**Hand-over after the visit: linear motor guide stage for bench machines**

The customer builds bench dispensers, chip placers and small laser machines, and needs an open single-axis stage driven directly by a linear motor. They want 300 a year. The machine drawings are frozen, and any stage must replace any other without re-drilling.

**Work**
- Horizontal, 140 mm working stroke, 700 mm/s.
- Payload 5 kg, centred on the table, its centre of mass up to 30 mm above it.
- Thrust 15 N continuous, also at standstill; 150 N for 0.2 s.
- Resolution 0.1 micron, repeatability within 1 micron either way.
- Clean indoor air up to 40 °C.
- It must survive running into either end with full payload at 800 mm/s, where the drive trips.

**Room**
- At most 340 mm long, 125 mm wide and 80 mm high, without cables.
- At most 4 kg.

**Fixed interfaces**
- Host bed: a rear row of four M4 threads at 60 mm pitch, and two more 95 mm in front of the outer ones. Two 4 mm dowels stand 5 mm proud in the rear row, 240 mm apart, centred on it. The bolts go in from above, with the stage complete.
- Table: six M4 threads, two columns 45 mm apart, three rows at 30 mm.
- Drive, in the host: 48 V bus, 26 V crest a phase, up to 40 A rms for the peak, an input for PTC thermistors, and 5 V RS-422 feedback. Its cables take D-sub 9W4 and D-sub 15 plugs. Guarding, stop button and moving cable loops are the host's.

**Our side**
We are a precision-axis builder with turning, milling, grinding, sheet cutting, printing and an assembly room. Our suppliers do castings, mouldings, extrusions, forgings, springs, electronics, windings, magnets, guides and surface treatment.

---

**What the load asks of the motor**

I expect about 0.64 kg of moving parts, so with payload the motor pushes 5.64 kg. At 150 N that is 150 / 5.64 = 27 m/s², and 700 mm/s is reached in under 10 mm. The peak is for short indexing steps; the 15 N is what heats the coil.

An iron-core motor would be compact, but at 0.59 T its core, say 60 x 30 mm, is pulled down with B²/2µ0 x area = 250 N. That is five times the payload, always on the guide, and its cogging works against 0.1 micron steps. I take an ironless coil between two magnet rows.

Standing upright, the 58.5 mm deep coil blade, 12 mm of table and 9 mm of base make 79.5 mm, which is all the height allowed. Lying on its side, the channel leaves the table at 69 mm, and its upper iron becomes the bed of the guide rail.

A coil over four poles would run cooler, but it is 60 mm longer. Even at the full 340 mm that leaves about 125 mm of travel. So the coil covers two poles: three flat windings at 20 mm pitch, 120 electrical degrees apart over a 30 mm pole pitch. Seven N48H magnets a row cover it over the whole travel.

The magnets are 5 mm thick and lie 0.5 mm deep in nests, 11 mm apart face to face. The blade is 9.8 mm thick, so 0.6 mm stays free on each side. With 90 turns a winding, 2 x 90 x 0.59 T x 0.030 m x 0.58 (for the narrow windings) x 1.5 x 1.41 gives 3.9 N per ampere rms. My fuller estimate is 4.2, to be measured. At 4.2, 15 N takes 3.6 A and 3 x 3.6² x 0.30 ohm = 12 W cold, about 15 W warm. The peak takes 36 A and some 24 V of the 26 V available.

The windings are potted in a tray milled from PPS-GF40, whose floor is 1.4 mm. Metal there would brake on eddy currents. A PTC bead sits in each winding's bore.

**Irons that are also structure**

Two solid plates, 294 x 52 x 10 mm, would weigh 2.4 kg of the 4 kg. The lower one needs only to carry half a pole's flux: 0.59 T x 13.25 mm / 4.5 mm = 1.7 T at a magnet's edge, which mild steel still bears. So it is 5 mm thick, with windows behind the magnets and pockets under their middles. It is laser cut, faced alike on both sides and ground. The upper plate is 10 mm thick because it carries the rail; it is milled from bar, hollowed round the magnets and ground, with a 1 mm shoulder that sets the rail straight. Both are S235, nickel plated.

Steel stop blocks prop the plates apart at the ends, and an aluminium spacer does so at the rear. The upper plate sits on all three at once, so a height error would bow the rail's bed. I gauge the spacers into 0.01 mm classes and grind each pair of stops to match.

The base is a 6063 extrusion, since 300 a year use some 90 m of one section; only feet, ribs, ends and holes are machined. The host's dowels and the yoke's stand in the same hole and slot, 240 mm apart, so the base adds no error of pitch between host and yoke.

**One rail, beside the load**

The rail stands 29 mm behind the table's centre. The payload's roll moment is 50 N x 0.029 m = 1.45 N m, against a static rating of about 25 N m for each of two preloaded MGN12C blocks. A second rail in front would need its own bed, ground level with the first, for strength that normal running doesn't need.

Under peak force the payload's inertia is 133 N, acting up to 75 mm above the coil. That is 10 N m, or 260 N on each block at 38.5 mm spacing, small against a static rating of about 3.9 kN.

The carriage is milled from 6061 plate: 12 mm over the blocks, 5 mm at the front, with an 18 mm rib for the coil. Seats for blocks, coil and read head are cut in one set-up.

**Reading and wiring**

A glass scale with 20 micron pitch lies in a recess along the yoke's front edge. The read head hangs 0.8 mm above it on a dowelled adapter. A shim chosen on the bench sets that gap, so nobody adjusts anything over the glass.

The 6 mm motor cable enters the coil holder through a grommet and ends on a small board, which makes the star point and earths the holder. It and the 3.9 mm encoder cable share one clamp under the carriage and leave over the left end plate. The interpolator is in the encoder plug.

**Running into the end**

Bumper tips stand 217 mm apart and the holder is 70 mm long, so the hard travel is 147 mm, 3.5 mm beyond the stroke at each end. At 800 mm/s the blow is 0.5 x 5.64 x 0.8² = 1.8 J. Peak force still acting over the crush adds 0.7 J. I estimate 4.4 mm of crush and 1.6 kN. The bumper's screw head allows 4.8 mm.

A runaway at peak force over the whole travel would bring 150 N x 0.147 m = 22 J, which no bumper of this size takes. The drive must therefore cut the phases at 800 mm/s, at 1 mm of following error and on loss of encoder signals.

**Building and opening it**

The lower plate gets its dowels, and both plates their magnets. Closed, the rows pull with 600 to 800 N, so four jack screws let the upper plate down on to the dowels; the yoke opens the same way. Then come base, bumpers, rail and scale. The carriage is built up on the bench with coil, head and cables, slides in from the front and is screwed to the blocks. End plates and front wall close the stage, and the plugs go on last.

At this volume milling and laser cutting serve the other metal pieces without tools of their own. Guide, magnets, windings, scale and head are bought.

**Check against the brief**

- Stroke: met, 140 mm inside 147 mm.
- Speed: voltage suffices on paper; to be tested. The peak takes 24 V of the 26 V, but 24 x 38 / 36 = 25.3 V at 3.9 N/A, so the sum must be redone with measured values.
- Payload: met on the guide's ratings, at rest and at peak force.
- Thrust, 15 N and 150 N: to be tested. At 3.9 N/A the peak would need 38 A of the drive's 40 A.
- 40 °C air: to be tested. I expect 95 °C in the moving coil, and 115 °C in one winding that holds rated force at standstill. The thermistors trip at 120 °C, which is close, and a peak straight after such a hold adds 9 K and trips them. Beads with a higher trip, below the class F resin's 155 °C, must replace them.
- Resolution: met by the 0.1 micron interpolator. Repeatability: to be tested. The head sits 23.5 mm from the table's centre, and the carriage grows 0.5 micron between them per K that it warms; that drift has still to be worked out.
- Size: met, 302 x 110 x 69 mm of 340 x 125 x 80 mm.
- Mass: met by estimate, against 4 kg. I aimed at 3.0 kg and the pieces add up to about 3.45 kg, so my own aim is missed by 15%.
- Host bolts and dowels: met. Four bolts go down 7.5 mm ways through the yoke and two through the front lip; sliding the carriage from one end to the other uncovers them all in turn. With a reamed hole, a slot and 4.5 mm bolt holes, stages swap without re-drilling.
- Table pattern, plugs and drive signals: met, with six M4 at 45 x 30 mm, D-sub 9W4 and 15, PTC and RS-422.
- End blow: to be tested. Only 0.4 mm of crush is in reserve. With the payload's centre 30 mm above the table, its 1.4 kN of inertia acts 75 mm above the bumper: 1.4 kN x 75 / 38.5 = 2.7 kN on each guide block, and with about 1 kN sideways that is near the block's static rating. The right stop's dowels, 12 mm apart, take 1.6 kN x 37 mm / 12 mm = 4.9 kN each if the screw's friction gives no help, about 200 MPa over two shear planes. Before release, longer bumpers, within the 3.5 mm of overtravel, must lower the force, and hardened ISO 8734 dowels replace the soft ISO 2338 ones.
- 300 a year: suits these processes. Matching stops to spacers is hand work that I accept.

Without power the carriage slides freely, and only the guide blocks' wipers keep dirt out.

design.py (build123d, millimetres) builds the pieces and their assembly, and ends with product, the parts list, where each made piece names the folder of its shop programs. Its other words: bodies: what moves as one, the first standing still; joins: how the copies of a body hold; joints: a tree, each at 0 in the pose drawn; stops: copies that meet at the end of a range; cables: drawn only; order: each copy with the way it comes from, and how far; show: about six seconds of the product at work; in_place: wound, tied or threaded where it sits; carries: the load of its use; yearly: how many are made in a year; spec: the ratings, loads, sizes and flows of such a product; aside: pushed off its place meanwhile; drives: what moves each axis; tools: tool points with their payload; tolerances: datums, sizes and fits that matter, by piece. Part 1 of 2:

FILE: design.py
"""Linear motor stage: an ironless U-channel motor, one 12 mm ball rail and an optical scale; 140 mm stroke.

x runs along the travel from the middle of the base, y rearward from the yoke's front face, z up from the underside.
"""
from math import cos, radians, sin, tan

from build123d import *


# ---------------------------------------------------------------- fasteners
PITCH = {1.6: 0.35, 2: 0.4, 2.5: 0.45, 3: 0.5, 4: 0.7}
CLEAR = {2: 2.4, 2.5: 2.9, 3: 3.4, 4: 4.5}
CBORE = {2: 4.3, 3: 6.5, 4: 8}
CAP_HEAD = {1.6: (3, 1.5), 2: (3.8, 1.5), 3: (5.5, 2.5), 4: (7, 3)}  # ISO 4762: head, key
BUTTON_HEAD = {2.5: (4.7, 1.4, 1.5), 3: (5.7, 1.65, 2), 4: (7.6, 2.2, 2.5)}  # ISO 7380: head, height, key
CSK_HEAD, CSK_SINK = 6.72, 0.1  # ISO 10642 M3, and how far it lies under the face
CSK_D = CSK_HEAD + 2 * CSK_SINK
WASHER_D, WASHER_BORE, WASHER_T = 7, 3.2, 0.5  # ISO 7089 M3
RUN_OUT = 2  # pitches of core hole under a blind thread
REAM_STOCK, REAM_RUN_OUT = 0.2, 1
LEAD_IN = 0.3
PRESS, SLIP = -0.02, 0.03  # on the reamed holes of a dowel
EDGE = 0.4  # chamfer on the edges that a hand meets
BREAK = 0.3  # chamfer on the edges of yoke, stops and front wall
POCKET_R = 3.5  # inside corners of milled pockets


def row(count, pitch, middle=0):
    return [middle + (k - (count - 1) / 2) * pitch for k in range(count)]


def span(length, middle=0):
    return middle - length / 2, middle + length / 2


# ---------------------------------------------------------------- base profile
LENGTH = 294
BASE_W = 104
FLOOR_Z = 4
SEAT_Z = 9  # top of the ribs that carry the yoke
WEB_T = 2
RIB_W = 8  # of those ribs and of the front lip
LIP_Y, FRONT_RIB_Y = (RIB_W - BASE_W) / 2, 5
RELIEF_Y = (-42, -1)  # underside relief between the feet
PROFILE_R = 0.5
REAR_ROW_Y = 47
BOLT_X = row(4, 60)
# Six ISO 4762 M4 bolt the stage to its host from above: four go down the ways through the yoke, and two through the front lip.
LIP_BOLTS = [(x, LIP_Y) for x in (BOLT_X[0], BOLT_X[-1])]
MOUNT_HOLES = [*[(x, REAR_ROW_Y) for x in BOLT_X], *LIP_BOLTS]
# A reamed hole and a slot take the yoke's two dowels from above, and 5 mm of the host's ISO 2338 4 mm dowels from below.
DATUM_HOLE, DATUM_SLOT = [(x, REAR_ROW_Y) for x in row(2, 240)]
DATUM_SLOT_L, BASE_PIN_L, BASE_PIN_OUT = 5.5, 8, 3.5

# ---------------------------------------------------------------- yoke
YOKE_L, YOKE_W = LENGTH - 0.4, 52  # clear of the end plates
LOWER_T = 5  # it carries the flux of one half pole
LOWER_REAR_L = 252  # the lower plate's part behind the magnets
WINDOW_L, WINDOW_W, WINDOW_Y = 21, 7, 39.5  # behind each magnet's middle, where the plate carries no flux
WAIST_W, WAIST_Y, WAIST_DEPTH = 9, (10, 41), 2.5  # pockets from below, under each magnet's middle, where the flux parts
SLOT_H = 20
UPPER_T = 10
SHOULDER_H = 1
UNDERCUT_W, UNDERCUT_H = 2.6, 0.4  # run-out for the wheel that grinds the rail's seat and shoulder
REBATE_Y, REBATE_H = 32.5, 4  # upper plate, behind the magnets
HOLLOW_Y, HOLLOW_H = (4, 41), 6  # upper plate, round the magnets
PROP_W, PROP_REAR = 12, 29.5  # the land that both plates keep round each stop's screw
SPACER_L, SPACER_W, SPACER_H = 226, 10, SLOT_H + REBATE_H
SPACER_BAND, REBATE_BAND = 0.025, 0.005  # plus or minus, on their heights
SCALLOP_L, SCALLOP_DEPTH, SCALLOP_R = 20, 8, 7  # in the spacer's front, between its groups of screws
SLOT_Z = SEAT_Z + LOWER_T
UPPER_Z = SLOT_Z + SLOT_H
RAIL_Z = UPPER_Z + UPPER_T
YOKE_TOP = RAIL_Z + SHOULDER_H
YOKE_SCREW_X = row(8, 30)
YOKE_SCREW_SINK = 4
BOLT_WAY_D = 7.5
BETWEEN_X = [(a + b) / 2 for a, b in zip(BOLT_X, BOLT_X[1:])]
HANGER_X, HANGER_D, HANGER_DEPTH = (-106, 124.5), 2.5, 2.4  # holes in the plates' front faces, by which they hang for plating

POLE_PITCH, POLES = 30, 7
MAGNET_W, MAGNET_T, MAGNET_EDGE = 26.5, 5, 0.2
MAGNET_L = 30
MAGNET_SINK, MAGNET_PLAY = 0.5, 0.1  # each magnet lies in a nest, between two ribs and against a front ledge
TRACK_X, TRACK_Y = 7.5, 17
TRACK_L = (POLES + 1) * POLE_PITCH - MAGNET_W  # over the two end ribs
MAGNET_X = row(POLES, POLE_PITCH, TRACK_X)
GAP_Z = SLOT_Z + SLOT_H / 2
BASE_SCREWS = [*[(x, FRONT_RIB_Y) for x in MAGNET_X[::2]], *[(x, REAR_ROW_Y) for x in BETWEEN_X]]  # M3 from below
JACKS = [(x, y) for x in row(2, 222, TRACK_X) for y in (8, 37)]  # M4 threads in the lower plate, on all four sides of the magnets' pull
JACK_SOCKET_D, JACK_SOCKET_DEPTH = 2.6, 2  # in the upper plate, for the jack screws' dog points

# ---------------------------------------------------------------- stops
STOP_GAP = 237  # between the faces of the blocks
LEFT_STOP_W, RIGHT_STOP_W = 26, 20
LEFT_STOP_X = TRACK_X - (STOP_GAP + LEFT_STOP_W) / 2
RIGHT_STOP_X = TRACK_X + (STOP_GAP + RIGHT_STOP_W) / 2
STOP_X = (LEFT_STOP_X, RIGHT_STOP_X)
STOP_FRONT = -36.5
STOP_REAR, TONGUE_Y, TONGUE_W, TONGUE_R = 27.5, 13, 9, 3.4  # the part between the plates
LEFT_STOP_R, RIGHT_STOP_R = 2, 1
NOTCH_Y, NOTCH_W, NOTCH_R = (-20, -1), 12, 4
STOP_SCREW_Y, STOP_SCREW_SINK = 23, 5
STOP_PIN_Y, STOP_PIN_EDGE = 9, 4  # two dowels, far apart, take the moment of the bumper's blow
STOP_PINS = [(x, STOP_PIN_Y) for middle, width in zip(STOP_X, (LEFT_STOP_W, RIGHT_STOP_W)) for x in row(2, width - 2 * STOP_PIN_EDGE, middle)]
LEFT_PINS, RIGHT_PINS, PIN_SLOT_L = STOP_PINS[:2], STOP_PINS[2:], 5  # the upper plate takes the left pair in holes, and the right pair in slots
STOP_WALL, STOP_FACE_WALL = 2, 4  # round the blocks' pockets
STOP_POCKET_DEPTH = 18  # the left block is pocketed from below
SIDE_POCKET_REAR, SIDE_POCKET_R = 5, 7  # the right block's pocket faces the end plate, so that roof and floor share the blow without twisting
NECK_BORES, NECK_BORE_D = [(-NOTCH_W / 2, y) for y in (-15, -4)], 9  # beside the notch; their cross walls keep the neck from twisting
LOWER_X = (LEFT_STOP_X - LEFT_STOP_W / 2, RIGHT_STOP_X + RIGHT_STOP_W / 2)  # the lower plate ends with the stops
LEFT_FACE, RIGHT_FACE = span(STOP_GAP, TRACK_X)
PIN_D, PIN_L, PIN_DEPTH = 4, 28, 5
BUMPER_Y = -28
BUMPER_D, BUMPER_TIP_D, BUMPER_L, BUMPER_BORE, BUMPER_SEAT = 17, 14, 10, 8, 3

# ---------------------------------------------------------------- end plates and front wall
END_T, END_W, END_Y, END_CORNER = 4, 110, -1, 1
END_Z = (0.5, YOKE_TOP)  # clear of the host, so that the stage stands on the base's feet alone
SPARE_HOLES = [(-46.5, 41.5), (-6, 41.5), (-46.5, 12)]  # M2.5, for a cover
END_SCREWS = [(y, 5) for y in (LIP_Y, FRONT_RIB_Y, REAR_ROW_Y)]  # all in the base
END_THREAD = 7.5
WALL_L, WALL_H, WALL_T, WALL_R, WALL_Z = 292, 31, 1.9, 3, 0.5
WALL_SCREW_X, WALL_SCREW_Z = row(2, 267), 6

# ---------------------------------------------------------------- guide: MGN12 rail, two MGN12C blocks
RAIL_L, RAIL_W, RAIL_H, RAIL_X, RAIL_Y = 250, 12, 8, 5, 28
RAIL_HOLES = row(10, 25)
RAIL_HOLE_D, RAIL_CBORE_D, RAIL_CBORE_DEPTH = 3.5, 6, 4.5
RACE_Z, RACE_R = 5.5, 1.2
SHOULDER_Y = RAIL_Y - RAIL_W / 2
BLOCK_W, BLOCK_TOP, BLOCK_BOTTOM = 27, 13, 3
BLOCK_L, CAP_L, WIPER_L = 21.7, 5.5, 1
BLOCK_HOLES = [(x, y) for x in row(2, 15) for y in row(2, 20)]
BLOCK_THREAD = 3.5
SEAL_SCREW_Y, SEAL_SCREW_Z, SEAL_SCREW_L, SEAL_THREAD = row(2, 11), 10.4, 10, 4.2
BLOCK_X = (-7.5, 31)  # from the middle of the carriage

# ---------------------------------------------------------------- carriage (x from its middle)
CARRIAGE_X = -14.5
CARRIAGE_L, CARRIAGE_W, CARRIAGE_Y, CARRIAGE_R = 116, 102, -1, 2
FLANGE_T, PAD_T, RIB_T = 5, 12, 18
DECK_T = 8.5  # over the read head
PAD_FRONT = -20
RIB_REAR = RAIL_Y - BLOCK_W / 2
BAY_LEFT = -47  # the read head's bay
SKIN_T = 3  # over the pockets that lighten the carriage
BAY_POCKET = ((BAY_LEFT, -35), (-17, RIB_REAR))
PAD_POCKETS = [(xs, (17, 47)) for xs in ((-55, -27), (5, 18), (44, 55))]  # beside the guide blocks
RIB_POCKETS = [(xs, (1, 11.5)) for xs in ((-9, 17.5), (27.5, 50))]  # behind the coil's holder
BOSS_D = 8
PAD_Z = RAIL_Z + BLOCK_TOP
TABLE_Z = PAD_Z + PAD_T
PAYLOAD_HOLES = [(x, y) for x in row(2, 45) for y in row(3, 30, CARRIAGE_Y)]  # M4, for 8 mm of screw
BLOCK_SCREWS = [(bx + x, RAIL_Y + y) for bx in BLOCK_X for x, y in BLOCK_HOLES]
BLOCK_SCREW_SINK = 5
SIDE_HOLE_Y, SIDE_THREAD = (-42, 10.5), 5  # M2.5, for a flag
COIL_X = 23
COIL_SCREWS = [(-20, -14), (0, -14), (20, -6)]  # x from the middle of the coil
COIL_CBORE_D, COIL_SCREW_SINK = 8.5, 14
HOLDER_PINS = [(x, -14) for x in row(2, 58)]
DOWEL_D, DOWEL_L, DOWEL_DEPTH = 3, 10, 5.5  # for holder, coil and head adapter

# ---------------------------------------------------------------- coil (x from its middle)
AIR_GAP = 0.6  # to each magnet row
BLADE_T = SLOT_H - 2 * (MAGNET_T - MAGNET_SINK + AIR_GAP)
BLADE_REAR, BLADE_FRONT, BLADE_R = 41, -17.5, 2
BLADE_Z = GAP_Z - BLADE_T / 2
TRAY_FLOOR, TRAY_PLAY, TRAY_FRONT, TRAY_R = 1.4, 0.2, -5.8, 5
WINDING_X = row(3, 2 * POLE_PITCH / 3)  # 120 electrical degrees apart
WINDING_W, WINDING_L, WINDING_T, WINDING_SIDE = 19.6, 43.2, 8, 7.4  # ten layers of nine turns
WINDING_TIP = TRACK_Y - WINDING_L / 2
CORE_PLAY, CORE_FRONT = 0.1, 12  # the cores leave the front of each bore to the inner lead and the thermistor
SENSOR_Y, SENSOR_D, SENSOR_L = 7.5, 2.4, 6
SENSOR_X = [x + (WINDING_W - SENSOR_D) / 2 - WINDING_SIDE for x in WINDING_X]  # one in each bore, against the inner turns
SENSOR_LEAD_X = -10
WIRE_D, SENSOR_WIRE_D = 0.83, 0.5  # over their insulation
LEAD_W, LEAD_DEPTH = 3.2, 0.9  # channels in the tray's floor, in which the inner leads pass under the windings
LEAD_X = [*WINDING_X, SENSOR_LEAD_X]
BLADE_SCREW_Y = -9.5
BLADE_SCREWS = [(x, BLADE_SCREW_Y) for x in (-30, -15, 15, 30)]
BLADE_PINS = [(x, BLADE_SCREW_Y) for x in row(2, 50)]  # they take the thrust
HOLDER_L, HOLDER_FRONT, HOLDER_REAR = 70, -37, -1.5
HOLDER_H = TABLE_Z - RIB_T - BLADE_Z
RIB_LEFT = COIL_X - HOLDER_L / 2
ROOM_L, ROOM_Y, LEDGE_H = 58, (-34, -14), 12.4  # the board's room
WELL_L, WELL_STEP, WELL_REAR, WELL_H, WELL_R = 44, 15.5, -19, 28.5, 5  # the cable's room above it
COIL_THREAD, BLADE_THREAD, SMALL_THREAD = 9.5, 6.7, 5.2
COVER_T, COVER_R, COVER_REAR = 1.9, 1, -13.3  # it closes the board's room only
COVER_SCREWS = [(x, -25) for x in row(2, 64)]
INLET_Y, INLET_H, INLET_D, INLET_DEPTH = -24, 24.5, 8, 16
GROMMET_D, GROMMET_T, GROMMET_L = 11, 1.5, 6
BARB_D, BARB_L = 8.5, 2  # the inlet squeezes the grommet's wall by a fifth
BOARD_L, BOARD_W, BOARD_T, BOARD_Y, BOARD_HOLE_D = 57, 19, 1.6, sum(ROOM_Y) / 2, 2.7
BOARD_SCREW_X = row(2, 50)
BOARD_Z = BLADE_Z + LEDGE_H - BOARD_T
COIL_PAD_X, COIL_PAD_Y, COIL_PAD_PITCH = row(3, 17.5), 6.5, 4.6  # on the board
POWER_PAD_X, POWER_PAD_Y, POWER_HOLE_D = row(4, 4.6), -5.5, 1.15  # U, V, W, earth
SENSOR_PAD_X, SIGNAL_PAD_Y = row(2, 3.6, -9), 0
LIVE_GAP = 1  # from phase copper to the earthed holder

# ---------------------------------------------------------------- encoder and cables (x from the middle of the carriage)
SCALE_L, SCALE_W, SCALE_T, SCALE_X, SCALE_Y = 240, 8, 1, -25, 6  # x from the middle of the base
SCALE_SINK, SCALE_PLAY, SCALE_RUN_OUT = 0.4, 0.2, 1.8  # its recess, whose rear wall is parallel to the rail
SCALE_Z = YOKE_TOP - SCALE_SINK
HEAD_L, HEAD_W, HEAD_H, HEAD_X, HEAD_GAP = 20.6, 12.7, 8.4, -23.5, 0.8
HEAD_Z = SCALE_Z + SCALE_T + HEAD_GAP
HEAD_HOLES, HEAD_THREAD, HEAD_SCREW_SINK = row(2, 9), 3, 2.6
HEAD_CABLE_H = 5.6
SHIM_T = 0.46  # one of 0.3 to 0.76, chosen on the bench by the height from the blocks' seat to the head's face
ADAPTER_T = TABLE_Z - DECK_T - SHIM_T - HEAD_Z - HEAD_H
ADAPTER_L, ADAPTER_Y, ADAPTER_R = 20, (-13, 10.5), 1
BENCH_Y, BENCH_H = SCALE_Y - HEAD_W / 2, 1.5  # the adapter's step, against which the head lies
ADAPTER_SCREWS, ADAPTER_THREAD = [(x, -8.5) for x in row(2, 11, HEAD_X)], 5.6
ADAPTER_PINS, ADAPTER_PIN_OUT = [(x, -3.5) for x in row(2, 14, HEAD_X)], 4.5
RELIEF_HOLE, RELIEF_D = PAYLOAD_HOLES[1], 5  # keeps too long a payload screw off the adapter
MOTOR_CABLE_D, ENCODER_CABLE_D = 6, 3.9
CLAMP_X, CLAMP_L, CLAMP_Y, CLAMP_H, CLAMP_R = -52.5, 10, (-20, 12), 7.5, 1
MOTOR_GROOVE_Y, MOTOR_GROOVE_ANGLE, MOTOR_GROOVE_W = -10, 20, 6.35
CLAMP_SCREW_Y, CLAMP_THREAD = row(2, 13, MOTOR_GROOVE_Y), 6  # both over the open channel
ENCODER_GROOVE_Y, ENCODER_GROOVE_W = 7.5, 3.97
GRIP = 0.8  # the grooves' depth, as a share of their cables' diameter
PLUG_H, PLUG_L, BOOT_L = 15, 34, 10  # D-sub hoods
MOTOR_PLUG, ENCODER_PLUG = (-250, -56), (-250, 6)  # where the cables enter them
MOTOR_LOOP, ENCODER_LOOP = (-285, 54, 54), (-275, 78, 52)  # where their service loops begin

# ---------------------------------------------------------------- travel
STROKE = 140
HARD_TRAVEL = STOP_GAP - 2 * BUMPER_L - HOLDER_L
MID_TRAVEL = TRACK_X - COIL_X - CARRIAGE_X

BOTTOM = (Align.CENTER, Align.CENTER, Align.MIN)
TOP = (Align.CENTER, Align.CENTER, Align.MAX)
UP, DOWN, LEFT, RIGHT, FRONT = (0, 0, 1), (0, 0, -1), (-1, 0, 0), (1, 0, 0), (0, -1, 0)


# ---------------------------------------------------------------- features
def patch(xs, ys, radius=0, mode=Mode.ADD):
    """A rectangle between two x and two y, in the open sketch."""
    size = abs(xs[1] - xs[0]), abs(ys[1] - ys[0])
    with Locations((sum(xs) / 2, sum(ys) / 2)):
        RectangleRounded(*size, radius, mode=mode) if radius else Rectangle(*size, mode=mode)


def rounded_patch(xs, ys, radius):
    with BuildSketch() as sketch:
        patch(xs, ys, radius)
    return sketch.sketch


def corners(sketch, *points):
    return [sketch.vertices().sort_by_distance((*p, sketch.vertices()[0].Z))[0] for p in points]


def facing(point, normal):
    return Location(Plane(origin=point, z_dir=normal))


def bore(d, depth):
    Cylinder(d / 2, depth, align=TOP, mode=Mode.SUBTRACT)


def tapped(d, depth):
    """A blind thread, with the core hole under it."""
    bore(d, depth)
    bore(d - PITCH[d], depth + RUN_OUT * PITCH[d])


def pin_hole(d, depth):
    """A reamed hole with its lead-in."""
    bore(d, depth)
    Cone(d / 2, d / 2 + LEAD_IN, LEAD_IN, align=TOP, mode=Mode.SUBTRACT)


def blind_pin_hole(d, depth):
    pin_hole(d, depth)
    bore(round(d) - REAM_STOCK, depth + REAM_RUN_OUT)


def countersunk(depth):
    bore(CLEAR[3], depth)
    Cone(CLEAR[3] / 2, CSK_D / 2, (CSK_D - CLEAR[3]) / 2, align=TOP, mode=Mode.SUBTRACT)


def counterbored(d, sink, depth, head_d=None):
    bore(CLEAR[d], depth)
    bore(head_d or CBORE[d], sink)


def both_ends(y, z):
    return [facing((side * LENGTH / 2, y, z), (side, 0, 0)) for side in (-1, 1)]


# ---------------------------------------------------------------- the fixed link
def base_section(stock=0):
    """The profile, in y and z; stock is left on the feet and on the yoke's two ribs."""
    front, rear = span(BASE_W)
    ribs = span(RIB_W, FRONT_RIB_Y), (REAR_ROW_Y - RIB_W / 2, rear)
    with BuildSketch() as section:
        patch((front, ribs[0][0]), (-stock, FLOOR_Z))
        patch((ribs[0][0], rear), (-stock, WEB_T))
        patch((front, front + RIB_W), (0, SEAT_Z))
        for rib in ribs:
            patch(rib, (0, SEAT_Z + stock))
        patch(RELIEF_Y, (-stock, FLOOR_Z - WEB_T), mode=Mode.SUBTRACT)
        fillet([v for v in section.vertices() if stock or 0.1 < v.Y < SEAT_Z - 0.1 or v.X < front + RIB_W + 0.1 and v.Y > 0.1], PROFILE_R)
    return section.sketch


def datum_slot():
    with BuildSketch() as slot:
        with Locations(DATUM_SLOT):
            SlotOverall(DATUM_SLOT_L, PIN_D + SLIP)
    return slot.sketch


def make_base():
    with BuildPart() as base:
        extrude(Plane.YZ * base_section(), amount=LENGTH / 2, both=True)
        with Locations(*[(*p, SEAT_Z) for p in MOUNT_HOLES]):
            bore(CLEAR[4], SEAT_Z)
        with Locations((*DATUM_HOLE, SEAT_Z), facing((*DATUM_HOLE, 0), DOWN)):
            pin_hole(PIN_D + SLIP, SEAT_Z)
        extrude(datum_slot(), amount=SEAT_Z, mode=Mode.SUBTRACT)
        chamfer(base.edges(Select.LAST).filter_by(Plane.XY), LEAD_IN)
        with Locations(*[facing((*p, 0), DOWN) for p in BASE_SCREWS]):
            countersunk(SEAT_Z)
        with Locations(*[end for y, z in END_SCREWS for end in both_ends(y, z)]):
            tapped(3, END_THREAD)
        with Locations(*[facing((x, -BASE_W / 2, WALL_SCREW_Z), FRONT) for x in WALL_SCREW_X]):
            tapped(2.5, SMALL_THREAD)
    return base.part


def magnet_nests():
    """A nest for each magnet, open to the rear; a channel along the front ledge frees their corners."""
    front, rear = span(MAGNET_L, TRACK_Y)
    with BuildSketch() as nests:
        patch(span(TRACK_L, TRACK_X), (front, front + 2 * POCKET_R + MAGNET_PLAY), POCKET_R)
        for x in MAGNET_X:
            patch(span(MAGNET_W + MAGNET_PLAY, x), (front, rear + 2 * POCKET_R), POCKET_R)
    return nests.sketch


def lower_yoke_outline():
    with BuildSketch() as outline:
        patch(LOWER_X, (0, TONGUE_Y))
        patch((LEFT_STOP_X - PROP_W / 2, RIGHT_STOP_X + PROP_W / 2), (0, PROP_REAR))
        patch(span(LOWER_REAR_L), (0, YOKE_W))
        with Locations(*[(x, WINDOW_Y) for x in MAGNET_X]):
            SlotOverall(WINDOW_L, WINDOW_W, mode=Mode.SUBTRACT)
    return outline.sketch


def waist_pockets():
    """Open into the windows."""
    with BuildSketch() as pockets:
        for x in MAGNET_X:
            patch(span(WAIST_W, x), WAIST_Y, POCKET_R)
    return pockets.sketch


def make_lower_yoke():
    """z = 0 is the face that lies on the base's ribs."""
    with BuildPart() as yoke:
        extrude(lower_yoke_outline(), amount=LOWER_T)
        chamfer(yoke.edges().group_by(Axis.Z)[-1].sort_by(Axis.Y)[0], BREAK)
        with Locations(*[(x, REAR_ROW_Y, LOWER_T) for x in YOKE_SCREW_X], *[(x, STOP_SCREW_Y, LOWER_T) for x in STOP_X], *[(*p, LOWER_T) for p in JACKS]):
            bore(4, LOWER_T)
        with Locations(*[(x, REAR_ROW_Y, LOWER_T) for x in BOLT_X]):
            bore(CLEAR[4], LOWER_T)
        with Locations(*[(*p, LOWER_T) for p in BASE_SCREWS]):
            bore(3, LOWER_T)
        with Locations(*[(*p, LOWER_T) for p in (*STOP_PINS, DATUM_HOLE, DATUM_SLOT)]):
            pin_hole(PIN_D + PRESS, LOWER_T)
        extrude(Pos(Z=LOWER_T) * magnet_nests(), amount=-MAGNET_SINK, mode=Mode.SUBTRACT)
        extrude(waist_pockets(), amount=WAIST_DEPTH, mode=Mode.SUBTRACT)
        with Locations(*[facing((x, 0, LOWER_T / 2), FRONT) for x in HANGER_X]):
            bore(HANGER_D, HANGER_DEPTH)
    return yoke.part


def yoke_hollows():
    """The upper plate keeps its thickness at the front face and over magnets, stops and spacer."""
    track = span(TRACK_L, TRACK_X)
    with BuildSketch() as hollows:
        patch(span(YOKE_L + 4 * POCKET_R), (HOLLOW_Y[0], YOKE_W + 2 * POCKET_R))
        patch(track, (0, REBATE_Y), mode=Mode.SUBTRACT)
        patch(span(SPACER_L), (HOLLOW_Y[1], 2 * YOKE_W), mode=Mode.SUBTRACT)
        for x, face, side in zip(STOP_X, (LEFT_FACE, RIGHT_FACE), (-1, 1)):
            patch((face, side * YOKE_L), (0, TONGUE_Y), mode=Mode.SUBTRACT)
            patch(span(PROP_W, x), (0, PROP_REAR), mode=Mode.SUBTRACT)
        inside = [(x, HOLLOW_Y[0]) for x in (*track, LEFT_FACE, RIGHT_FACE)] + [(side, TONGUE_Y) for x in STOP_X for side in span(PROP_W, x)]
        fillet(corners(hollows, *inside), POCKET_R)
    return hollows.sketch


def scale_recess():
    """Open at the left end."""
    front, rear = span(SCALE_W, SCALE_Y)
    return rounded_patch((-YOKE_L / 2 - 2 * SCALE_RUN_OUT, SCALE_X + SCALE_L / 2 + SCALE_RUN_OUT), (front - SCALE_PLAY, rear), SCALE_RUN_OUT)


def pin_slots():
    """Close across the travel, and free along it."""
    with BuildSketch() as slots:
        with Locations(*RIGHT_PINS):
            SlotOverall(PIN_SLOT_L, PIN_D + SLIP)
    return slots.sketch


def make_upper_yoke():
    """z = 0 is the face that lies on the stops."""
    high = UPPER_T + SHOULDER_H
    with BuildPart() as yoke:
        with BuildSketch(Plane.YZ) as section:
            patch((0, YOKE_W), (0, UPPER_T))
            patch((0, SHOULDER_Y), (UPPER_T, high))
            patch((SHOULDER_Y, SHOULDER_Y + UNDERCUT_W), (UPPER_T - UNDERCUT_H, UPPER_T), mode=Mode.SUBTRACT)
            patch((REBATE_Y, YOKE_W), (0, REBATE_H), mode=Mode.SUBTRACT)
            chamfer(corners(section, (0, 0), (0, high), (YOKE_W, UPPER_T)), BREAK)
        extrude(amount=YOKE_L / 2, both=True)
        extrude(yoke_hollows(), amount=HOLLOW_H, mode=Mode.SUBTRACT)
        extrude(magnet_nests(), amount=MAGNET_SINK, mode=Mode.SUBTRACT)
        extrude(Pos(Z=high) * scale_recess(), amount=-SCALE_SINK, mode=Mode.SUBTRACT)
        with Locations(*[(x, REAR_ROW_Y, UPPER_T) for x in YOKE_SCREW_X]):
            counterbored(4, YOKE_SCREW_SINK, UPPER_T)
        with Locations(*[(x, REAR_ROW_Y, UPPER_T) for x in BOLT_X]):
            bore(BOLT_WAY_D, UPPER_T)
        with Locations(*[(x, STOP_SCREW_Y, high) for x in STOP_X]):
            counterbored(4, STOP_SCREW_SINK + SHOULDER_H, high)
        with Locations(*[(RAIL_X + x, RAIL_Y, UPPER_T) for x in RAIL_HOLES]):
            bore(3, UPPER_T)
        with Locations(*[facing((*p, 0), DOWN) for p in LEFT_PINS]):
            blind_pin_hole(PIN_D + SLIP, PIN_DEPTH)
        extrude(pin_slots(), amount=PIN_DEPTH, mode=Mode.SUBTRACT)
        chamfer(yoke.edges(Select.LAST).group_by(Axis.Z)[0], LEAD_IN)
        with Locations(*[facing((*p, HOLLOW_H), DOWN) for p in JACKS]):
            bore(JACK_SOCKET_D, JACK_SOCKET_DEPTH)
        with Locations(*[facing((x, 0, UPPER_T / 2), FRONT) for x in HANGER_X]):
            bore(HANGER_D, HANGER_DEPTH)
    return yoke.part


def spacer_outline():
    with BuildSketch() as outline:
        Rectangle(SPACER_L, SPACER_W)
        for x in BETWEEN_X:
            patch(span(SCALLOP_L, x), span(2 * SCALLOP_DEPTH, -SPACER_W / 2), SCALLOP_R, Mode.SUBTRACT)
    return outline.sketch


def make_spacer():
    with BuildPart() as spacer:
        extrude(spacer_outline(), amount=SPACER_H)
        with Locations(*[(x, 0, SPACER_H) for x in YOKE_SCREW_X]):
            bore(CLEAR[4], SPACER_H)
        with Locations(*[(x, 0, SPACER_H) for x in BOLT_X]):
            bore(BOLT_WAY_D, SPACER_H)
    return spacer.part


def stop_outline(width, radius, notched):
    with BuildSketch() as outline:
        patch(span(width), (STOP_FRONT, TONGUE_Y), radius)
        patch(span(TONGUE_W), (0, STOP_REAR), radius)
        fillet(corners(outline, *[(x, TONGUE_Y) for x in span(TONGUE_W)]), TONGUE_R)
        if notched:
            patch((width / 2 - NOTCH_W, width), NOTCH_Y, NOTCH_R, Mode.SUBTRACT)
            fillet(corners(outline, (width / 2, NOTCH_Y[0])), radius)
    return outline.sketch


def stop_pocket(width, side):
    """In the head of the notched block."""
    rear = NOTCH_Y[0] - STOP_WALL
    return rounded_patch((side * (STOP_WALL - width / 2), side * (width / 2 - STOP_FACE_WALL)), (STOP_FRONT + STOP_WALL, rear), POCKET_R)


def stop_side_pocket():
    """In the plain block, in y and z."""
    return rounded_patch((STOP_FRONT + STOP_WALL, SIDE_POCKET_REAR), (STOP_WALL, SLOT_H - STOP_WALL), SIDE_POCKET_R)


def stop_pins(width):
    return [(x, STOP_PIN_Y) for x in row(2, width - 2 * STOP_PIN_EDGE)]


def stop_block(width, radius, side, notched):
    """Props the yoke plates apart and carries a bumper on its face toward side."""
    with BuildPart() as block:
        extrude(stop_outline(width, radius, notched), amount=SLOT_H)
        chamfer(block.edges().filter_by(Plane.XY), BREAK)
        if notched:
            extrude(stop_pocket(width, side), amount=STOP_POCKET_DEPTH, mode=Mode.SUBTRACT)
            with Locations(*[facing((*p, 0), DOWN) for p in NECK_BORES]):
                bore(NECK_BORE_D, STOP_POCKET_DEPTH)
        else:
            extrude(Plane.YZ.offset(-side * width / 2) * stop_side_pocket(), amount=side * (width - STOP_FACE_WALL), mode=Mode.SUBTRACT)
        with Locations((0, STOP_SCREW_Y, SLOT_H)):
            bore(CLEAR[4], SLOT_H)
        with Locations(*[(*p, SLOT_H) for p in stop_pins(width)], *[facing((*p, 0), DOWN) for p in stop_pins(width)]):
            pin_hole(PIN_D + SLIP, SLOT_H)
        with Locations(facing((side * width / 2, BUMPER_Y, SLOT_H / 2), (side, 0, 0))):
            bore(4, STOP_FACE_WALL + POCKET_R)
    return block.part


def make_left_stop():
    return stop_block(LEFT_STOP_W, LEFT_STOP_R, 1, notched=True)


def make_right_stop():
    return stop_block(RIGHT_STOP_W, RIGHT_STOP_R, -1, notched=False)


def end_plate_outline():
    with BuildSketch() as outline:
        patch(span(END_W, END_Y), END_Z)
        chamfer(outline.vertices(), END_CORNER)
    return outline.sketch


def make_right_end_plate():
    """Lies flat: x and y are the stage's y and z, and the outer face is on top."""
    with BuildPart() as plate:
        extrude(end_plate_outline(), amount=END_T)
        chamfer(plate.edges().filter_by(Plane.XY), EDGE)
        with Locations(*[(*p, END_T) for p in END_SCREWS]):
            countersunk(END_T)
        with Locations(*[(*p, END_T) for p in SPARE_HOLES]):
            bore(2.5, END_T)
    return plate.part


def make_left_end_plate():
    with BuildPart() as plate:
        add(mirror(make_right_end_plate(), about=Plane.YZ, mode=Mode.PRIVATE))
    return plate.part


def front_wall_outline():
    with BuildSketch() as outline:
        patch(span(WALL_L), (0, WALL_H), WALL_R)
        with Locations(*[(x, WALL_SCREW_Z - WALL_Z) for x in WALL_SCREW_X]):
            Circle(CLEAR[2.5] / 2, mode=Mode.SUBTRACT)
    return outline.sketch


def make_front_wall():
    with BuildPart() as wall:
        extrude(front_wall_outline(), amount=WALL_T)
        chamfer([edge for face in wall.faces().filter_by(Plane.XY) for edge in face.outer_wire().edges()], BREAK)
    return wall.part


# ---------------------------------------------------------------- the moving link
def carriage_outline():
    with BuildSketch() as outline:
        patch(span(CARRIAGE_L), span(CARRIAGE_W, CARRIAGE_Y), CARRIAGE_R)
    return outline.sketch


def carriage_pad():
    with BuildSketch() as pad:
        add(carriage_outline())
        patch(span(CARRIAGE_L), (PAD_FRONT, CARRIAGE_W), mode=Mode.INTERSECT)
    return pad.sketch


def carriage_bay():
    """Open toward the front, where the motor cable comes in."""
    return rounded_patch((BAY_LEFT, RIB_LEFT), (PAD_FRONT - 2 * POCKET_R, RIB_REAR), POCKET_R)


def carriage_pockets(*places):
    with BuildSketch() as pockets:
        for xs, ys in places:
            patch(xs, ys, POCKET_R)
    return pockets.sketch


def make_carriage():
    """z = 0 is the table."""
    with BuildPart() as carriage:
        extrude(carriage_outline(), amount=-FLANGE_T)
        chamfer(carriage.edges().group_by(Axis.Z)[-1], EDGE)
        extrude(Pos(Z=-FLANGE_T) * carriage_pad(), amount=FLANGE_T - PAD_T)
        extrude(Pos(Z=-DECK_T) * carriage_bay(), amount=DECK_T - PAD_T, mode=Mode.SUBTRACT)
        with BuildSketch(Plane.XY.offset(-PAD_T)):  # the coil hangs on this rib, and the guide blocks lie against it
            patch(span(HOLDER_L, COIL_X), (PAD_FRONT, RIB_REAR))
        extrude(amount=PAD_T - RIB_T)
        extrude(Pos(Z=-SKIN_T) * carriage_pockets(BAY_POCKET, *PAD_POCKETS, *RIB_POCKETS), amount=-RIB_T, mode=Mode.SUBTRACT)
        with Locations(*[(x, y, -FLANGE_T) for x, y in PAYLOAD_HOLES if y < PAD_FRONT]):
            Cylinder(BOSS_D / 2, DECK_T - FLANGE_T, align=TOP)
        with Locations(*PAYLOAD_HOLES):
            bore(4, RIB_T)
        with Locations(*BLOCK_SCREWS):
            counterbored(3, BLOCK_SCREW_SINK, PAD_T)
        with Locations(*[(COIL_X + x, y) for x, y in COIL_SCREWS]):
            counterbored(4, COIL_SCREW_SINK, RIB_T, COIL_CBORE_D)
        with Locations(*[facing((COIL_X + x, y, -RIB_T), DOWN) for x, y in HOLDER_PINS], *[facing((*p, -DECK_T), DOWN) for p in ADAPTER_PINS]):
            blind_pin_hole(DOWEL_D + SLIP, DOWEL_DEPTH)
        with Locations(*[facing((x, y, -DECK_T), DOWN) for x, y in ADAPTER_SCREWS]):
            tapped(3, ADAPTER_THREAD)
        with Locations(*[facing((CLAMP_X, y, -PAD_T), DOWN) for y in CLAMP_SCREW_Y]):
            tapped(3, CLAMP_THREAD)
        with Locations(*[facing((CARRIAGE_L / 2, y, -FLANGE_T / 2), RIGHT) for y in SIDE_HOLE_Y]):
            tapped(2.5, SIDE_THREAD)
    return carriage.part


def holder_outline():
    return rounded_patch(span(HOLDER_L), (HOLDER_FRONT, HOLDER_REAR), COVER_R)


def holder_pockets():
    """From below, each with its height: the board's room, room for the solder joints, and the cable's well."""
    return [(rounded_patch(span(ROOM_L), ROOM_Y, POCKET_R), LEDGE_H), (rounded_patch(span(WELL_L), ROOM_Y, POCKET_R), WELL_STEP),
            (rounded_patch(span(WELL_L), (ROOM_Y[0], WELL_REAR), WELL_R), WELL_H)]


def make_coil_holder():
    with BuildPart() as holder:
        extrude(holder_outline(), amount=HOLDER_H)
        with BuildSketch():  # seat of the coil
            patch(span(HOLDER_L), (BLADE_FRONT, HOLDER_REAR))
        extrude(amount=BLADE_T, mode=Mode.SUBTRACT)
        for pocket, height in holder_pockets():
            extrude(pocket, amount=height, mode=Mode.SUBTRACT)
        with Locations(*[(*p, HOLDER_H) for p in COIL_SCREWS]):
            tapped(4, COIL_THREAD)
        with Locations(*[(*p, HOLDER_H) for p in HOLDER_PINS], *[facing((*p, BLADE_T), DOWN) for p in BLADE_PINS]):
            blind_pin_hole(DOWEL_D + PRESS, DOWEL_L / 2)
        with Locations(*[facing((*p, BLADE_T), DOWN) for p in BLADE_SCREWS]):
            tapped(3, BLADE_THREAD)
        with Locations(*[facing((*p, 0), DOWN) for p in COVER_SCREWS], *[facing((x, BOARD_Y, LEDGE_H), DOWN) for x in BOARD_SCREW_X]):
            tapped(2.5, SMALL_THREAD)
        with Locations(facing((-HOLDER_L / 2, INLET_Y, INLET_H), LEFT)):
            pin_hole(INLET_D, INLET_DEPTH)
    return holder.part


def cover_outline():
    with BuildSketch() as outline:
        patch(span(HOLDER_L), (HOLDER_FRONT, COVER_REAR), COVER_R)
        with Locations(*COVER_SCREWS):
            Circle(CLEAR[2.5] / 2, mode=Mode.SUBTRACT)
    return outline.sketch


def make_holder_cover():
    with BuildPart() as cover:
        extrude(cover_outline(), amount=COVER_T)
    return cover.part


def former_outline():
    """Cut back at the board's room, so that a soldering iron reaches the windings' pads."""
    with BuildSketch() as outline:
        patch(span(HOLDER_L), (BLADE_FRONT, BLADE_REAR), BLADE_R)
        patch(span(ROOM_L), ROOM_Y, POCKET_R, Mode.SUBTRACT)
    return outline.sketch


def former_tray():
    """The room for windings and resin, round a core for each winding."""
    core_w, core_rear = WINDING_W - 2 * (WINDING_SIDE + CORE_PLAY), WINDING_TIP + WINDING_L - WINDING_SIDE - CORE_PLAY
    with BuildSketch() as tray:
        patch(span(2 * WINDING_X[-1] + WINDING_W + 2 * TRAY_PLAY), (TRAY_FRONT, WINDING_TIP + WINDING_L + TRAY_PLAY), TRAY_R)
        with Locations(*[(x, (CORE_FRONT + core_rear) / 2) for x in WINDING_X]):
            SlotOverall(core_rear - CORE_FRONT, core_w, rotation=90, mode=Mode.SUBTRACT)
    return tray.sketch


LEAD_CHANNELS = [*[((x, BLADE_FRONT), (x, SENSOR_Y)) for x in LEAD_X], ((WINDING_X[0], SENSOR_Y), (SENSOR_X[-1], SENSOR_Y))]  # from, to


def make_coil_former():
    """A tray of glass-filled PPS, which bears 200 C, with a core for each winding and channels for the leads."""
    with BuildPart() as former:
        extrude(former_outline(), amount=BLADE_T)
        extrude(Pos(Z=TRAY_FLOOR) * former_tray(), amount=BLADE_T, mode=Mode.SUBTRACT)
        with BuildSketch(Plane.XY.offset(TRAY_FLOOR - LEAD_DEPTH)):
            for start, end in LEAD_CHANNELS:
                SlotCenterPoint((Vector(start) + Vector(end)) / 2, end, LEAD_W)
        extrude(amount=BLADE_T, mode=Mode.SUBTRACT)
        with Locations(*[(*p, BLADE_T) for p in BLADE_SCREWS]):
            bore(CLEAR[3], BLADE_T)
        with Locations(*[(*p, BLADE_T) for p in BLADE_PINS]):
            pin_hole(DOWEL_D + SLIP, BLADE_T)
    return former.part


def make_coil_board():
    """Star point of the windings, and the joints of the motor cable."""
    with BuildPart() as board:
        with BuildSketch():
            RectangleRounded(BOARD_L, BOARD_W, POCKET_R)
            with Locations(*[(x, 0) for x in BOARD_SCREW_X]):
                Circle(BOARD_HOLE_D / 2, mode=Mode.SUBTRACT)
            with Locations(*[(x, POWER_PAD_Y) for x in POWER_PAD_X]):
                Circle(POWER_HOLE_D / 2, mode=Mode.SUBTRACT)
        extrude(amount=BOARD_T)
    return board.part


def adapter_outline():
    return rounded_patch(span(ADAPTER_L, HEAD_X), ADAPTER_Y, ADAPTER_R)


def make_head_adapter():
    """z = 0 is the head's seat. The step and the dowels set the head parallel to the rail, so nothing is adjusted on the stage."""
    with BuildPart() as adapter:
        extrude(Pos(Z=-BENCH_H) * adapter_outline(), amount=ADAPTER_T + BENCH_H)
        with BuildSketch():
            patch(span(ADAPTER_L, HEAD_X), (BENCH_Y, ADAPTER_Y[1]))
        extrude(amount=-BENCH_H, mode=Mode.SUBTRACT)
        with Locations(*[(*p, ADAPTER_T) for p in ADAPTER_SCREWS]):
            bore(CLEAR[3], ADAPTER_T + BENCH_H)
        with Locations(*[(*p, ADAPTER_T) for p in ADAPTER_PINS]):
            pin_hole(DOWEL_D + PRESS, ADAPTER_T + BENCH_H)
        with Locations(*[(HEAD_X + x, SCALE_Y, ADAPTER_T) for x in HEAD_HOLES]):
            counterbored(2, HEAD_SCREW_SINK, ADAPTER_T)
        with Locations((*RELIEF_HOLE, ADAPTER_T)):
            bore(RELIEF_D, ADAPTER_T + BENCH_H)
    return adapter.part


def shim_outline():
    """Covers the whole adapter, and is captive on its dowels."""
    with BuildSketch() as outline:
        add(adapter_outline())
        with Locations(*ADAPTER_SCREWS, *ADAPTER_PINS):
            Circle(CLEAR[3] / 2, mode=Mode.SUBTRACT)
        with Locations(RELIEF_HOLE):
            Circle(RELIEF_D / 2, mode=Mode.SUBTRACT)
    return outline.sketch


def make_head_shim():
    with BuildPart() as shim:
        extrude(shim_outline(), amount=SHIM_T)
    return shim.part


CLAMP_GROOVES = [(MOTOR_GROOVE_Y, -MOTOR_GROOVE_ANGLE, MOTOR_GROOVE_W, GRIP * MOTOR_CABLE_D),
                 (ENCODER_GROOVE_Y, 0, ENCODER_GROOVE_W, GRIP * ENCODER_CABLE_D)]  # y, angle, width, depth


def clamp_outline():
    return rounded_patch(span(CLAMP_L), CLAMP_Y, CLAMP_R)


def make_cable_clamp():
    with BuildPart() as clamp:
        extrude(clamp_outline(), amount=CLAMP_H)
        for y, angle, width, depth in CLAMP_GROOVES:
            with BuildSketch(Location((0, y, CLAMP_H), (0, 0, angle)) * Plane.YZ.location):
                SlotOverall(2 * depth, width, rotation=90)
            extrude(amount=CLAMP_L, both=True, mode=Mode.SUBTRACT)
        with Locations(*[(0, y, CLAMP_H) for y in CLAMP_SCREW_Y]):
            bore(CLEAR[3], CLAMP_H)
    return clamp.part


# ---------------------------------------------------------------- bought parts
def make_magnet():
    """North is up; every second pair is turned over."""
    with BuildPart() as magnet:
        Box(MAGNET_W, MAGNET_L, MAGNET_T)
        chamfer(magnet.edges(), MAGNET_EDGE)
    return magnet.part


def rail_section(play=0):
    with BuildSketch(Plane.YZ) as section:
        patch(span(RAIL_W + 2 * play), (0, RAIL_H + play))
        chamfer(section.vertices().group_by(Axis.Y)[-1], EDGE)
        with Locations(*[(y, RACE_Z) for y in span(RAIL_W)]):
            Circle(RACE_R - play, mode=Mode.SUBTRACT)
    return section.sketch


def make_rail():
    with BuildPart() as rail:
        extrude(rail_section(), amount=RAIL_L / 2, both=True)
        with Locations(*[(x, 0, RAIL_H) for x in RAIL_HOLES]):
            bore(RAIL_HOLE_D, RAIL_H)
            bore(RAIL_CBORE_D, RAIL_CBORE_DEPTH)
    return rail.part


def rider(length, inset, play, hole):
    """A length of the guide block's section; z = 0 is the rail's seat."""
    with BuildPart() as piece:
        with BuildSketch(Plane.YZ) as section:
            patch(span(BLOCK_W - 2 * inset), (BLOCK_BOTTOM, BLOCK_TOP - inset))
            chamfer(section.vertices(), EDGE)
        extrude(amount=length / 2, both=True)
        extrude(rail_section(play), amount=length, both=True, mode=Mode.SUBTRACT)
        with Locations(*[facing((side * length / 2, y, SEAL_SCREW_Z), (side, 0, 0)) for side in (-1, 1) for y in SEAL_SCREW_Y]):
            bore(hole, SEAL_THREAD)
    return piece.part


def make_guide_block():
    with BuildPart() as block:
        add(rider(BLOCK_L, 0, 0.03, 1.6))
        with Locations(*[(x, y, BLOCK_TOP) for x, y in BLOCK_HOLES]):
            tapped(3, BLOCK_THREAD)
    return block.part


def make_return_cap():
    return rider(CAP_L, 0.3, 0.3, 1.7)


def make_wiper():
    return rider(WIPER_L, 0.5, 0.03, 1.7)


def make_scale():
    with BuildPart() as scale:
        Box(SCALE_L, SCALE_W, SCALE_T, align=BOTTOM)
    return scale.part


def make_read_head():
    with BuildPart() as head:
        Box(HEAD_L, HEAD_W, HEAD_H, align=BOTTOM)
        fillet(head.edges().filter_by(Axis.Z), 1)
        with Locations(*[(x, 0, HEAD_H) for x in HEAD_HOLES]):
            tapped(2, HEAD_THREAD)
        with Locations(facing((0, 0, 0), DOWN)):  # window
            bore(6, 0.5)
    return head.part


def make_winding():
    with BuildPart() as winding:
        with BuildSketch():
            SlotOverall(WINDING_L, WINDING_W, rotation=90)
            SlotOverall(WINDING_L - 2 * WINDING_SIDE, WINDING_W - 2 * WINDING_SIDE, rotation=90, mode=Mode.SUBTRACT)
        extrude(amount=WINDING_T)
    return winding.part


def make_thermistor():
    with BuildPart() as bead:
        Cylinder(SENSOR_D / 2, SENSOR_L, align=BOTTOM)
    return bead.part


def make_potting():
    """The resin that fills the tray to its brim."""
    winding = make_winding()
    with BuildPart() as resin:
        extrude(former_tray(), amount=BLADE_T - TRAY_FLOOR)
        with Locations(*[(x, TRACK_Y) for x in WINDING_X]):
            add(winding, mode=Mode.SUBTRACT)
        with Locations(*[(x, SENSOR_Y) for x in SENSOR_X]):
            Cylinder(SENSOR_D / 2, SENSOR_L, align=BOTTOM, mode=Mode.SUBTRACT)
        with BuildSketch():
            for x in WINDING_X:
                patch(span(LEAD_W, x), (BLADE_FRONT, WINDING_TIP + WIRE_D))
        extrude(amount=WINDING_T / 2, mode=Mode.SUBTRACT)
    return resin.part


def make_bumper():
    with BuildPart() as bumper:
        Cone(BUMPER_D / 2, BUMPER_TIP_D / 2, BUMPER_L, align=BOTTOM)
        fillet(bumper.edges().filter_by(GeomType.CIRCLE).sort_by(Axis.Z)[-1], 1)
        with Locations((0, 0, BUMPER_L)):
            counterbored(4, BUMPER_L - BUMPER_SEAT, BUMPER_L, BUMPER_BORE)
    return bumper.part


def make_grommet():
    with BuildPart() as grommet:
        Cylinder(GROMMET_D / 2, GROMMET_T, align=BOTTOM)
        Cylinder(INLET_D / 2, GROMMET_L, align=TOP)
        with Locations(*[(0, 0, k * BARB_L - GROMMET_L) for k in range(2)]):
            Cone(INLET_D / 2, BARB_D / 2, BARB_L, align=BOTTOM)
        Hole(MOTOR_CABLE_D / 2)
    return grommet.part


def d_sub_plug(width, shell, screws, cable_d, pins):
    """A hooded D-sub plug that points along y; its cable enters at y = 0. pins: (x, z, diameter)."""
    with BuildPart() as plug:
        with BuildSketch() as hood:
            face, waist = BOOT_L + PLUG_L, BOOT_L + PLUG_L / 2
            Polygon((-8, BOOT_L), (8, BOOT_L), (width / 2, waist), (width / 2, face), (-width / 2, face), (-width / 2, waist), align=None)
            fillet(hood.vertices(), 1.5)
        extrude(amount=PLUG_H / 2, both=True)
        chamfer(plug.edges().filter_by(Plane.XY), 1)
        with Locations(facing((0, BOOT_L, 0), FRONT)):
            Cone(cable_d / 2 + 2.5, cable_d / 2 + 1, BOOT_L, align=BOTTOM)
        with BuildSketch(Plane.XZ.offset(-face)) as mouth:  # the D keys the plug
            Trapezoid(shell + 1, 9, 80, rotation=180)
            fillet(mouth.vertices(), 2.5)
            offset(amount=-0.5, mode=Mode.SUBTRACT)
            for x, z, d in pins:
                with Locations((x, z)):
                    Circle(d / 2)
            with Locations(*[(x, 0) for x in span(screws)]):
                Circle(1.4)
        extrude(amount=-6)
    return plug.part


def make_motor_plug():
    """D-sub 9W4: four power contacts and five signal pins."""
    power = [(x, 0, 3.6) for x in (-15.8, -8.9, 8.9, 15.8)]
    return d_sub_plug(54, 39, 47.04, MOTOR_CABLE_D, power + [(x, 1.42, 1) for x in row(3, 2.77)] + [(x, -1.42, 1) for x in row(2, 2.77)])


def make_encoder_plug():
    """D-sub 15."""
    return d_sub_plug(40, 26, 33.32, ENCODER_CABLE_D, [(x, 1.42, 1) for x in row(8, 2.74)] + [(x, -1.42, 1) for x in row(7, 2.74)])


def screw(d, length, head, key, socket):
    """head: (radius, z) from the shank out and up to the top."""
    tip = 0.12 * d
    with BuildPart() as part:
        with BuildSketch(Plane.XZ):
            Polygon((0, -length), (d / 2 - tip, -length), (d / 2, tip - length), *head, (0, head[-1][1]), align=None)
        revolve(axis=Axis.Z)
        with BuildSketch(Plane.XY.offset(head[-1][1])):
            RegularPolygon(key / 2, 6, major_radius=False)
        extrude(amount=-socket, mode=Mode.SUBTRACT)
    return part.part


def make_cap_screw(d, length):
    across, key = CAP_HEAD[d]
    return screw(d, length, [(d / 2, 0), (across / 2, 0), (across / 2, 0.9 * d), (across / 2 - 0.09 * d, d)], key, 0.55 * d)


def make_button_screw(d, length):
    across, high, key = BUTTON_HEAD[d]
    dome = [(across / 2 * r, high * z) for r, z in ((1, 0), (1, 0.15), (0.9, 0.42), (0.7, 0.76), (0.42, 1))]
    return screw(d, length, [(d / 2, 0), *dome], key, 0.6 * high)

def make_countersunk_screw(length):
    return screw(3, length, [(1.5, 1.5 - CSK_HEAD / 2), (CSK_HEAD / 2, 0)], 2, 1.3)


def make_washer():
    with BuildPart() as washer:
        Cylinder(WASHER_D / 2, WASHER_T, align=BOTTOM)
        Hole(WASHER_BORE / 2)
    return washer.part


def make_dowel(d, length):
    with BuildPart() as pin:
        Cylinder(d / 2, length, align=BOTTOM)
        chamfer(pin.edges().filter_by(GeomType.CIRCLE), d / 10)
    return pin.part


# ---------------------------------------------------------------- assembly
def on_carriage(x, y, z):
    return CARRIAGE_X + x, y, z


def on_coil(x, y, z):
    return on_carriage(COIL_X + x, y, z)


INLET_Z = BLADE_Z + INLET_H

if __name__ == "__main__":
    magnet, block, cap, wiper, winding, bumper = make_magnet(), make_guide_block(), make_return_cap(), make_wiper(), make_winding(), make_bumper()
    m4x30, m4x12, m3x8, m3x10, m3x12, m2x5 = (make_cap_screw(*size) for size in ((4, 30), (4, 12), (3, 8), (3, 10), (3, 12), (2, 5)))
    seal_screw, washer, thermistor = make_cap_screw(1.6, SEAL_SCREW_L), make_washer(), make_thermistor()
    button_m4, button_m3x16, button_m3x12, button_m25 = (make_button_screw(*size) for size in ((4, 10), (3, 16), (3, 12), (2.5, 6)))
    sunk_m3x10, sunk_m3x12 = make_countersunk_screw(10), make_countersunk_screw(12)
    yoke_pin, base_pin, dowel = make_dowel(PIN_D, PIN_L), make_dowel(PIN_D, BASE_PIN_L), make_dowel(DOWEL_D, DOWEL_L)
    magnet_z = span(SLOT_H + 2 * MAGNET_SINK - MAGNET_T, GAP_Z)
    bumpers = ((LEFT_FACE, 1), (RIGHT_FACE, -1))
    assembly = Compound(children=[
        Location((0, 0, 0)) * make_base(),  # Base-1
        Location((0, 0, SEAT_Z)) * make_lower_yoke(),  # Lower yoke-1
        Location((0, 0, UPPER_Z)) * make_upper_yoke(),  # Upper yoke-1
        Location((0, REAR_ROW_Y, SLOT_Z)) * make_spacer(),  # Spacer-1
        Location((LEFT_STOP_X, 0, SLOT_Z)) * make_left_stop(),  # Left stop-1
        Location((RIGHT_STOP_X, 0, SLOT_Z)) * make_right_stop(),  # Right stop-1
        *[Location((x, TRACK_Y, z), (180 * (k % 2), 0, 0)) * magnet for z in magnet_z for k, x in enumerate(MAGNET_X)],  # Magnet
        *[Location((*p, GAP_Z - PIN_L / 2)) * yoke_pin for p in STOP_PINS],  # Yoke pin
        *[Location((x, REAR_ROW_Y, RAIL_Z - YOKE_SCREW_SINK)) * m4x30 for x in YOKE_SCREW_X],  # Yoke screw
        *[Location((x, STOP_SCREW_Y, RAIL_Z - STOP_SCREW_SINK)) * m4x30 for x in STOP_X],  # Yoke screw
        *[Location((*p, SEAT_Z - BASE_PIN_OUT)) * base_pin for p in (DATUM_HOLE, DATUM_SLOT)],  # Base pin
        *[facing((*p, CSK_SINK), DOWN) * sunk_m3x12 for p in BASE_SCREWS],  # Base screw
        *[facing((x, BUMPER_Y, GAP_Z), (side, 0, 0)) * bumper for x, side in bumpers],  # Bumper
        *[facing((x + side * BUMPER_SEAT, BUMPER_Y, GAP_Z), (side, 0, 0)) * button_m4 for x, side in bumpers],  # Bumper screw
        Location(Plane((-LENGTH / 2, 0, 0), FRONT, LEFT)) * make_left_end_plate(),  # Left end plate-1
        Location(Plane((LENGTH / 2, 0, 0), (0, 1, 0), RIGHT)) * make_right_end_plate(),  # Right end plate-1
        *[facing((side * (LENGTH / 2 + END_T - CSK_SINK), y, z), (side, 0, 0)) * sunk_m3x10 for side in (-1, 1) for y, z in END_SCREWS],  # End screw
        Location((0, -BASE_W / 2, WALL_Z), (90, 0, 0)) * make_front_wall(),  # Front wall-1
        *[facing((x, -BASE_W / 2 - WALL_T, WALL_SCREW_Z), FRONT) * button_m25 for x in WALL_SCREW_X],  # Wall screw
        Location((RAIL_X, RAIL_Y, RAIL_Z)) * make_rail(),  # Rail-1
        *[Location((RAIL_X + x, RAIL_Y, RAIL_Z + RAIL_H - RAIL_CBORE_DEPTH)) * m3x8 for x in RAIL_HOLES],  # Rail screw
        Location((SCALE_X, SCALE_Y, SCALE_Z)) * make_scale(),  # Scale-1
        *[Location(on_carriage(x, RAIL_Y, RAIL_Z)) * block for x in BLOCK_X],  # Guide block
        *[Location(on_carriage(end, RAIL_Y, RAIL_Z)) * cap for x in BLOCK_X for end in span(BLOCK_L + CAP_L, x)],  # Return cap
        *[Location(on_carriage(end, RAIL_Y, RAIL_Z)) * wiper for x in BLOCK_X for end in span(BLOCK_L + 2 * CAP_L + WIPER_L, x)],  # Wiper
        *[facing(on_carriage(x + side * (BLOCK_L / 2 + CAP_L + WIPER_L), RAIL_Y + y, RAIL_Z + SEAL_SCREW_Z), (side, 0, 0)) * seal_screw
          for x in BLOCK_X for side in (-1, 1) for y in SEAL_SCREW_Y],  # Seal screw
        Location(on_carriage(0, 0, TABLE_Z)) * make_carriage(),  # Carriage-1
        *[Location(on_carriage(x, y, TABLE_Z - BLOCK_SCREW_SINK)) * m3x10 for x, y in BLOCK_SCREWS],  # Block screw
        Location(on_coil(0, 0, BLADE_Z)) * make_coil_holder(),  # Coil holder-1
        *[Location(on_coil(x, y, TABLE_Z - COIL_SCREW_SINK)) * m4x12 for x, y in COIL_SCREWS],  # Coil screw
        *[Location(on_coil(x, y, TABLE_Z - RIB_T - DOWEL_L / 2)) * dowel for x, y in HOLDER_PINS],  # Holder pin
        *[Location(on_coil(x, y, BLADE_Z + BLADE_T - DOWEL_L / 2)) * dowel for x, y in BLADE_PINS],  # Blade pin
        Location(on_coil(0, 0, BLADE_Z)) * make_coil_former(),  # Coil former-1
        *[Location(on_coil(x, TRACK_Y, BLADE_Z + TRAY_FLOOR)) * winding for x in WINDING_X],  # Winding
        *[Location(on_coil(x, SENSOR_Y, BLADE_Z + TRAY_FLOOR)) * thermistor for x in SENSOR_X],  # Thermistor
        Location(on_coil(0, 0, BLADE_Z + TRAY_FLOOR)) * make_potting(),  # Potting-1
        Location(on_coil(0, BOARD_Y, BOARD_Z)) * make_coil_board(),  # Coil board-1
        *[facing(on_coil(x, BOARD_Y, BOARD_Z), DOWN) * button_m25 for x in BOARD_SCREW_X],  # Board screw
        Location(on_coil(0, 0, BLADE_Z - COVER_T)) * make_holder_cover(),  # Holder cover-1
        *[facing(on_coil(x, y, BLADE_Z), DOWN) * washer for x, y in BLADE_SCREWS],  # Blade washer
        *[facing(on_coil(x, y, BLADE_Z - WASHER_T), DOWN) * button_m3x16 for x, y in BLADE_SCREWS],  # Blade screw
        *[facing(on_coil(x, y, BLADE_Z - COVER_T), DOWN) * button_m25 for x, y in COVER_SCREWS],  # Cover screw
        facing(on_coil(-HOLDER_L / 2, INLET_Y, INLET_Z), LEFT) * make_grommet(),  # Grommet-1
        Location(on_carriage(HEAD_X, SCALE_Y, HEAD_Z)) * make_read_head(),  # Read head-1
        Location(on_carriage(0, 0, HEAD_Z + HEAD_H)) * make_head_adapter(),  # Head adapter-1
        Location(on_carriage(0, 0, TABLE_Z - DECK_T - SHIM_T)) * make_head_shim(),  # Head shim-1
        *[Location(on_carriage(HEAD_X + x, SCALE_Y, HEAD_Z + HEAD_H + ADAPTER_T - HEAD_SCREW_SINK)) * m2x5 for x in HEAD_HOLES],  # Head screw
        *[Location(on_carriage(x, y, HEAD_Z + HEAD_H + ADAPTER_T + ADAPTER_PIN_OUT - DOWEL_L)) * dowel for x, y in ADAPTER_PINS],  # Adapter pin
        *[facing(on_carriage(x, y, HEAD_Z + HEAD_H - BENCH_H), DOWN) * m3x12 for x, y in ADAPTER_SCREWS],  # Adapter screw
        Location(on_carriage(CLAMP_X, 0, PAD_Z - CLAMP_H)) * make_cable_clamp(),  # Cable clamp-1
        *[facing(on_carriage(CLAMP_X, y, PAD_Z - CLAMP_H), DOWN) * button_m3x12 for y in CLAMP_SCREW_Y],  # Clamp screw
        Location((*MOTOR_PLUG, PLUG_H / 2), -90) * make_motor_plug(),  # Motor plug-1
        Location((*ENCODER_PLUG, PLUG_H / 2), -90) * make_encoder_plug(),  # Encoder plug-1
    ])


# ---------------------------------------------------------------- wiring
def copies(name, last, first=1):
    return [f"{name}-{k}" for k in range(first, last + 1)]
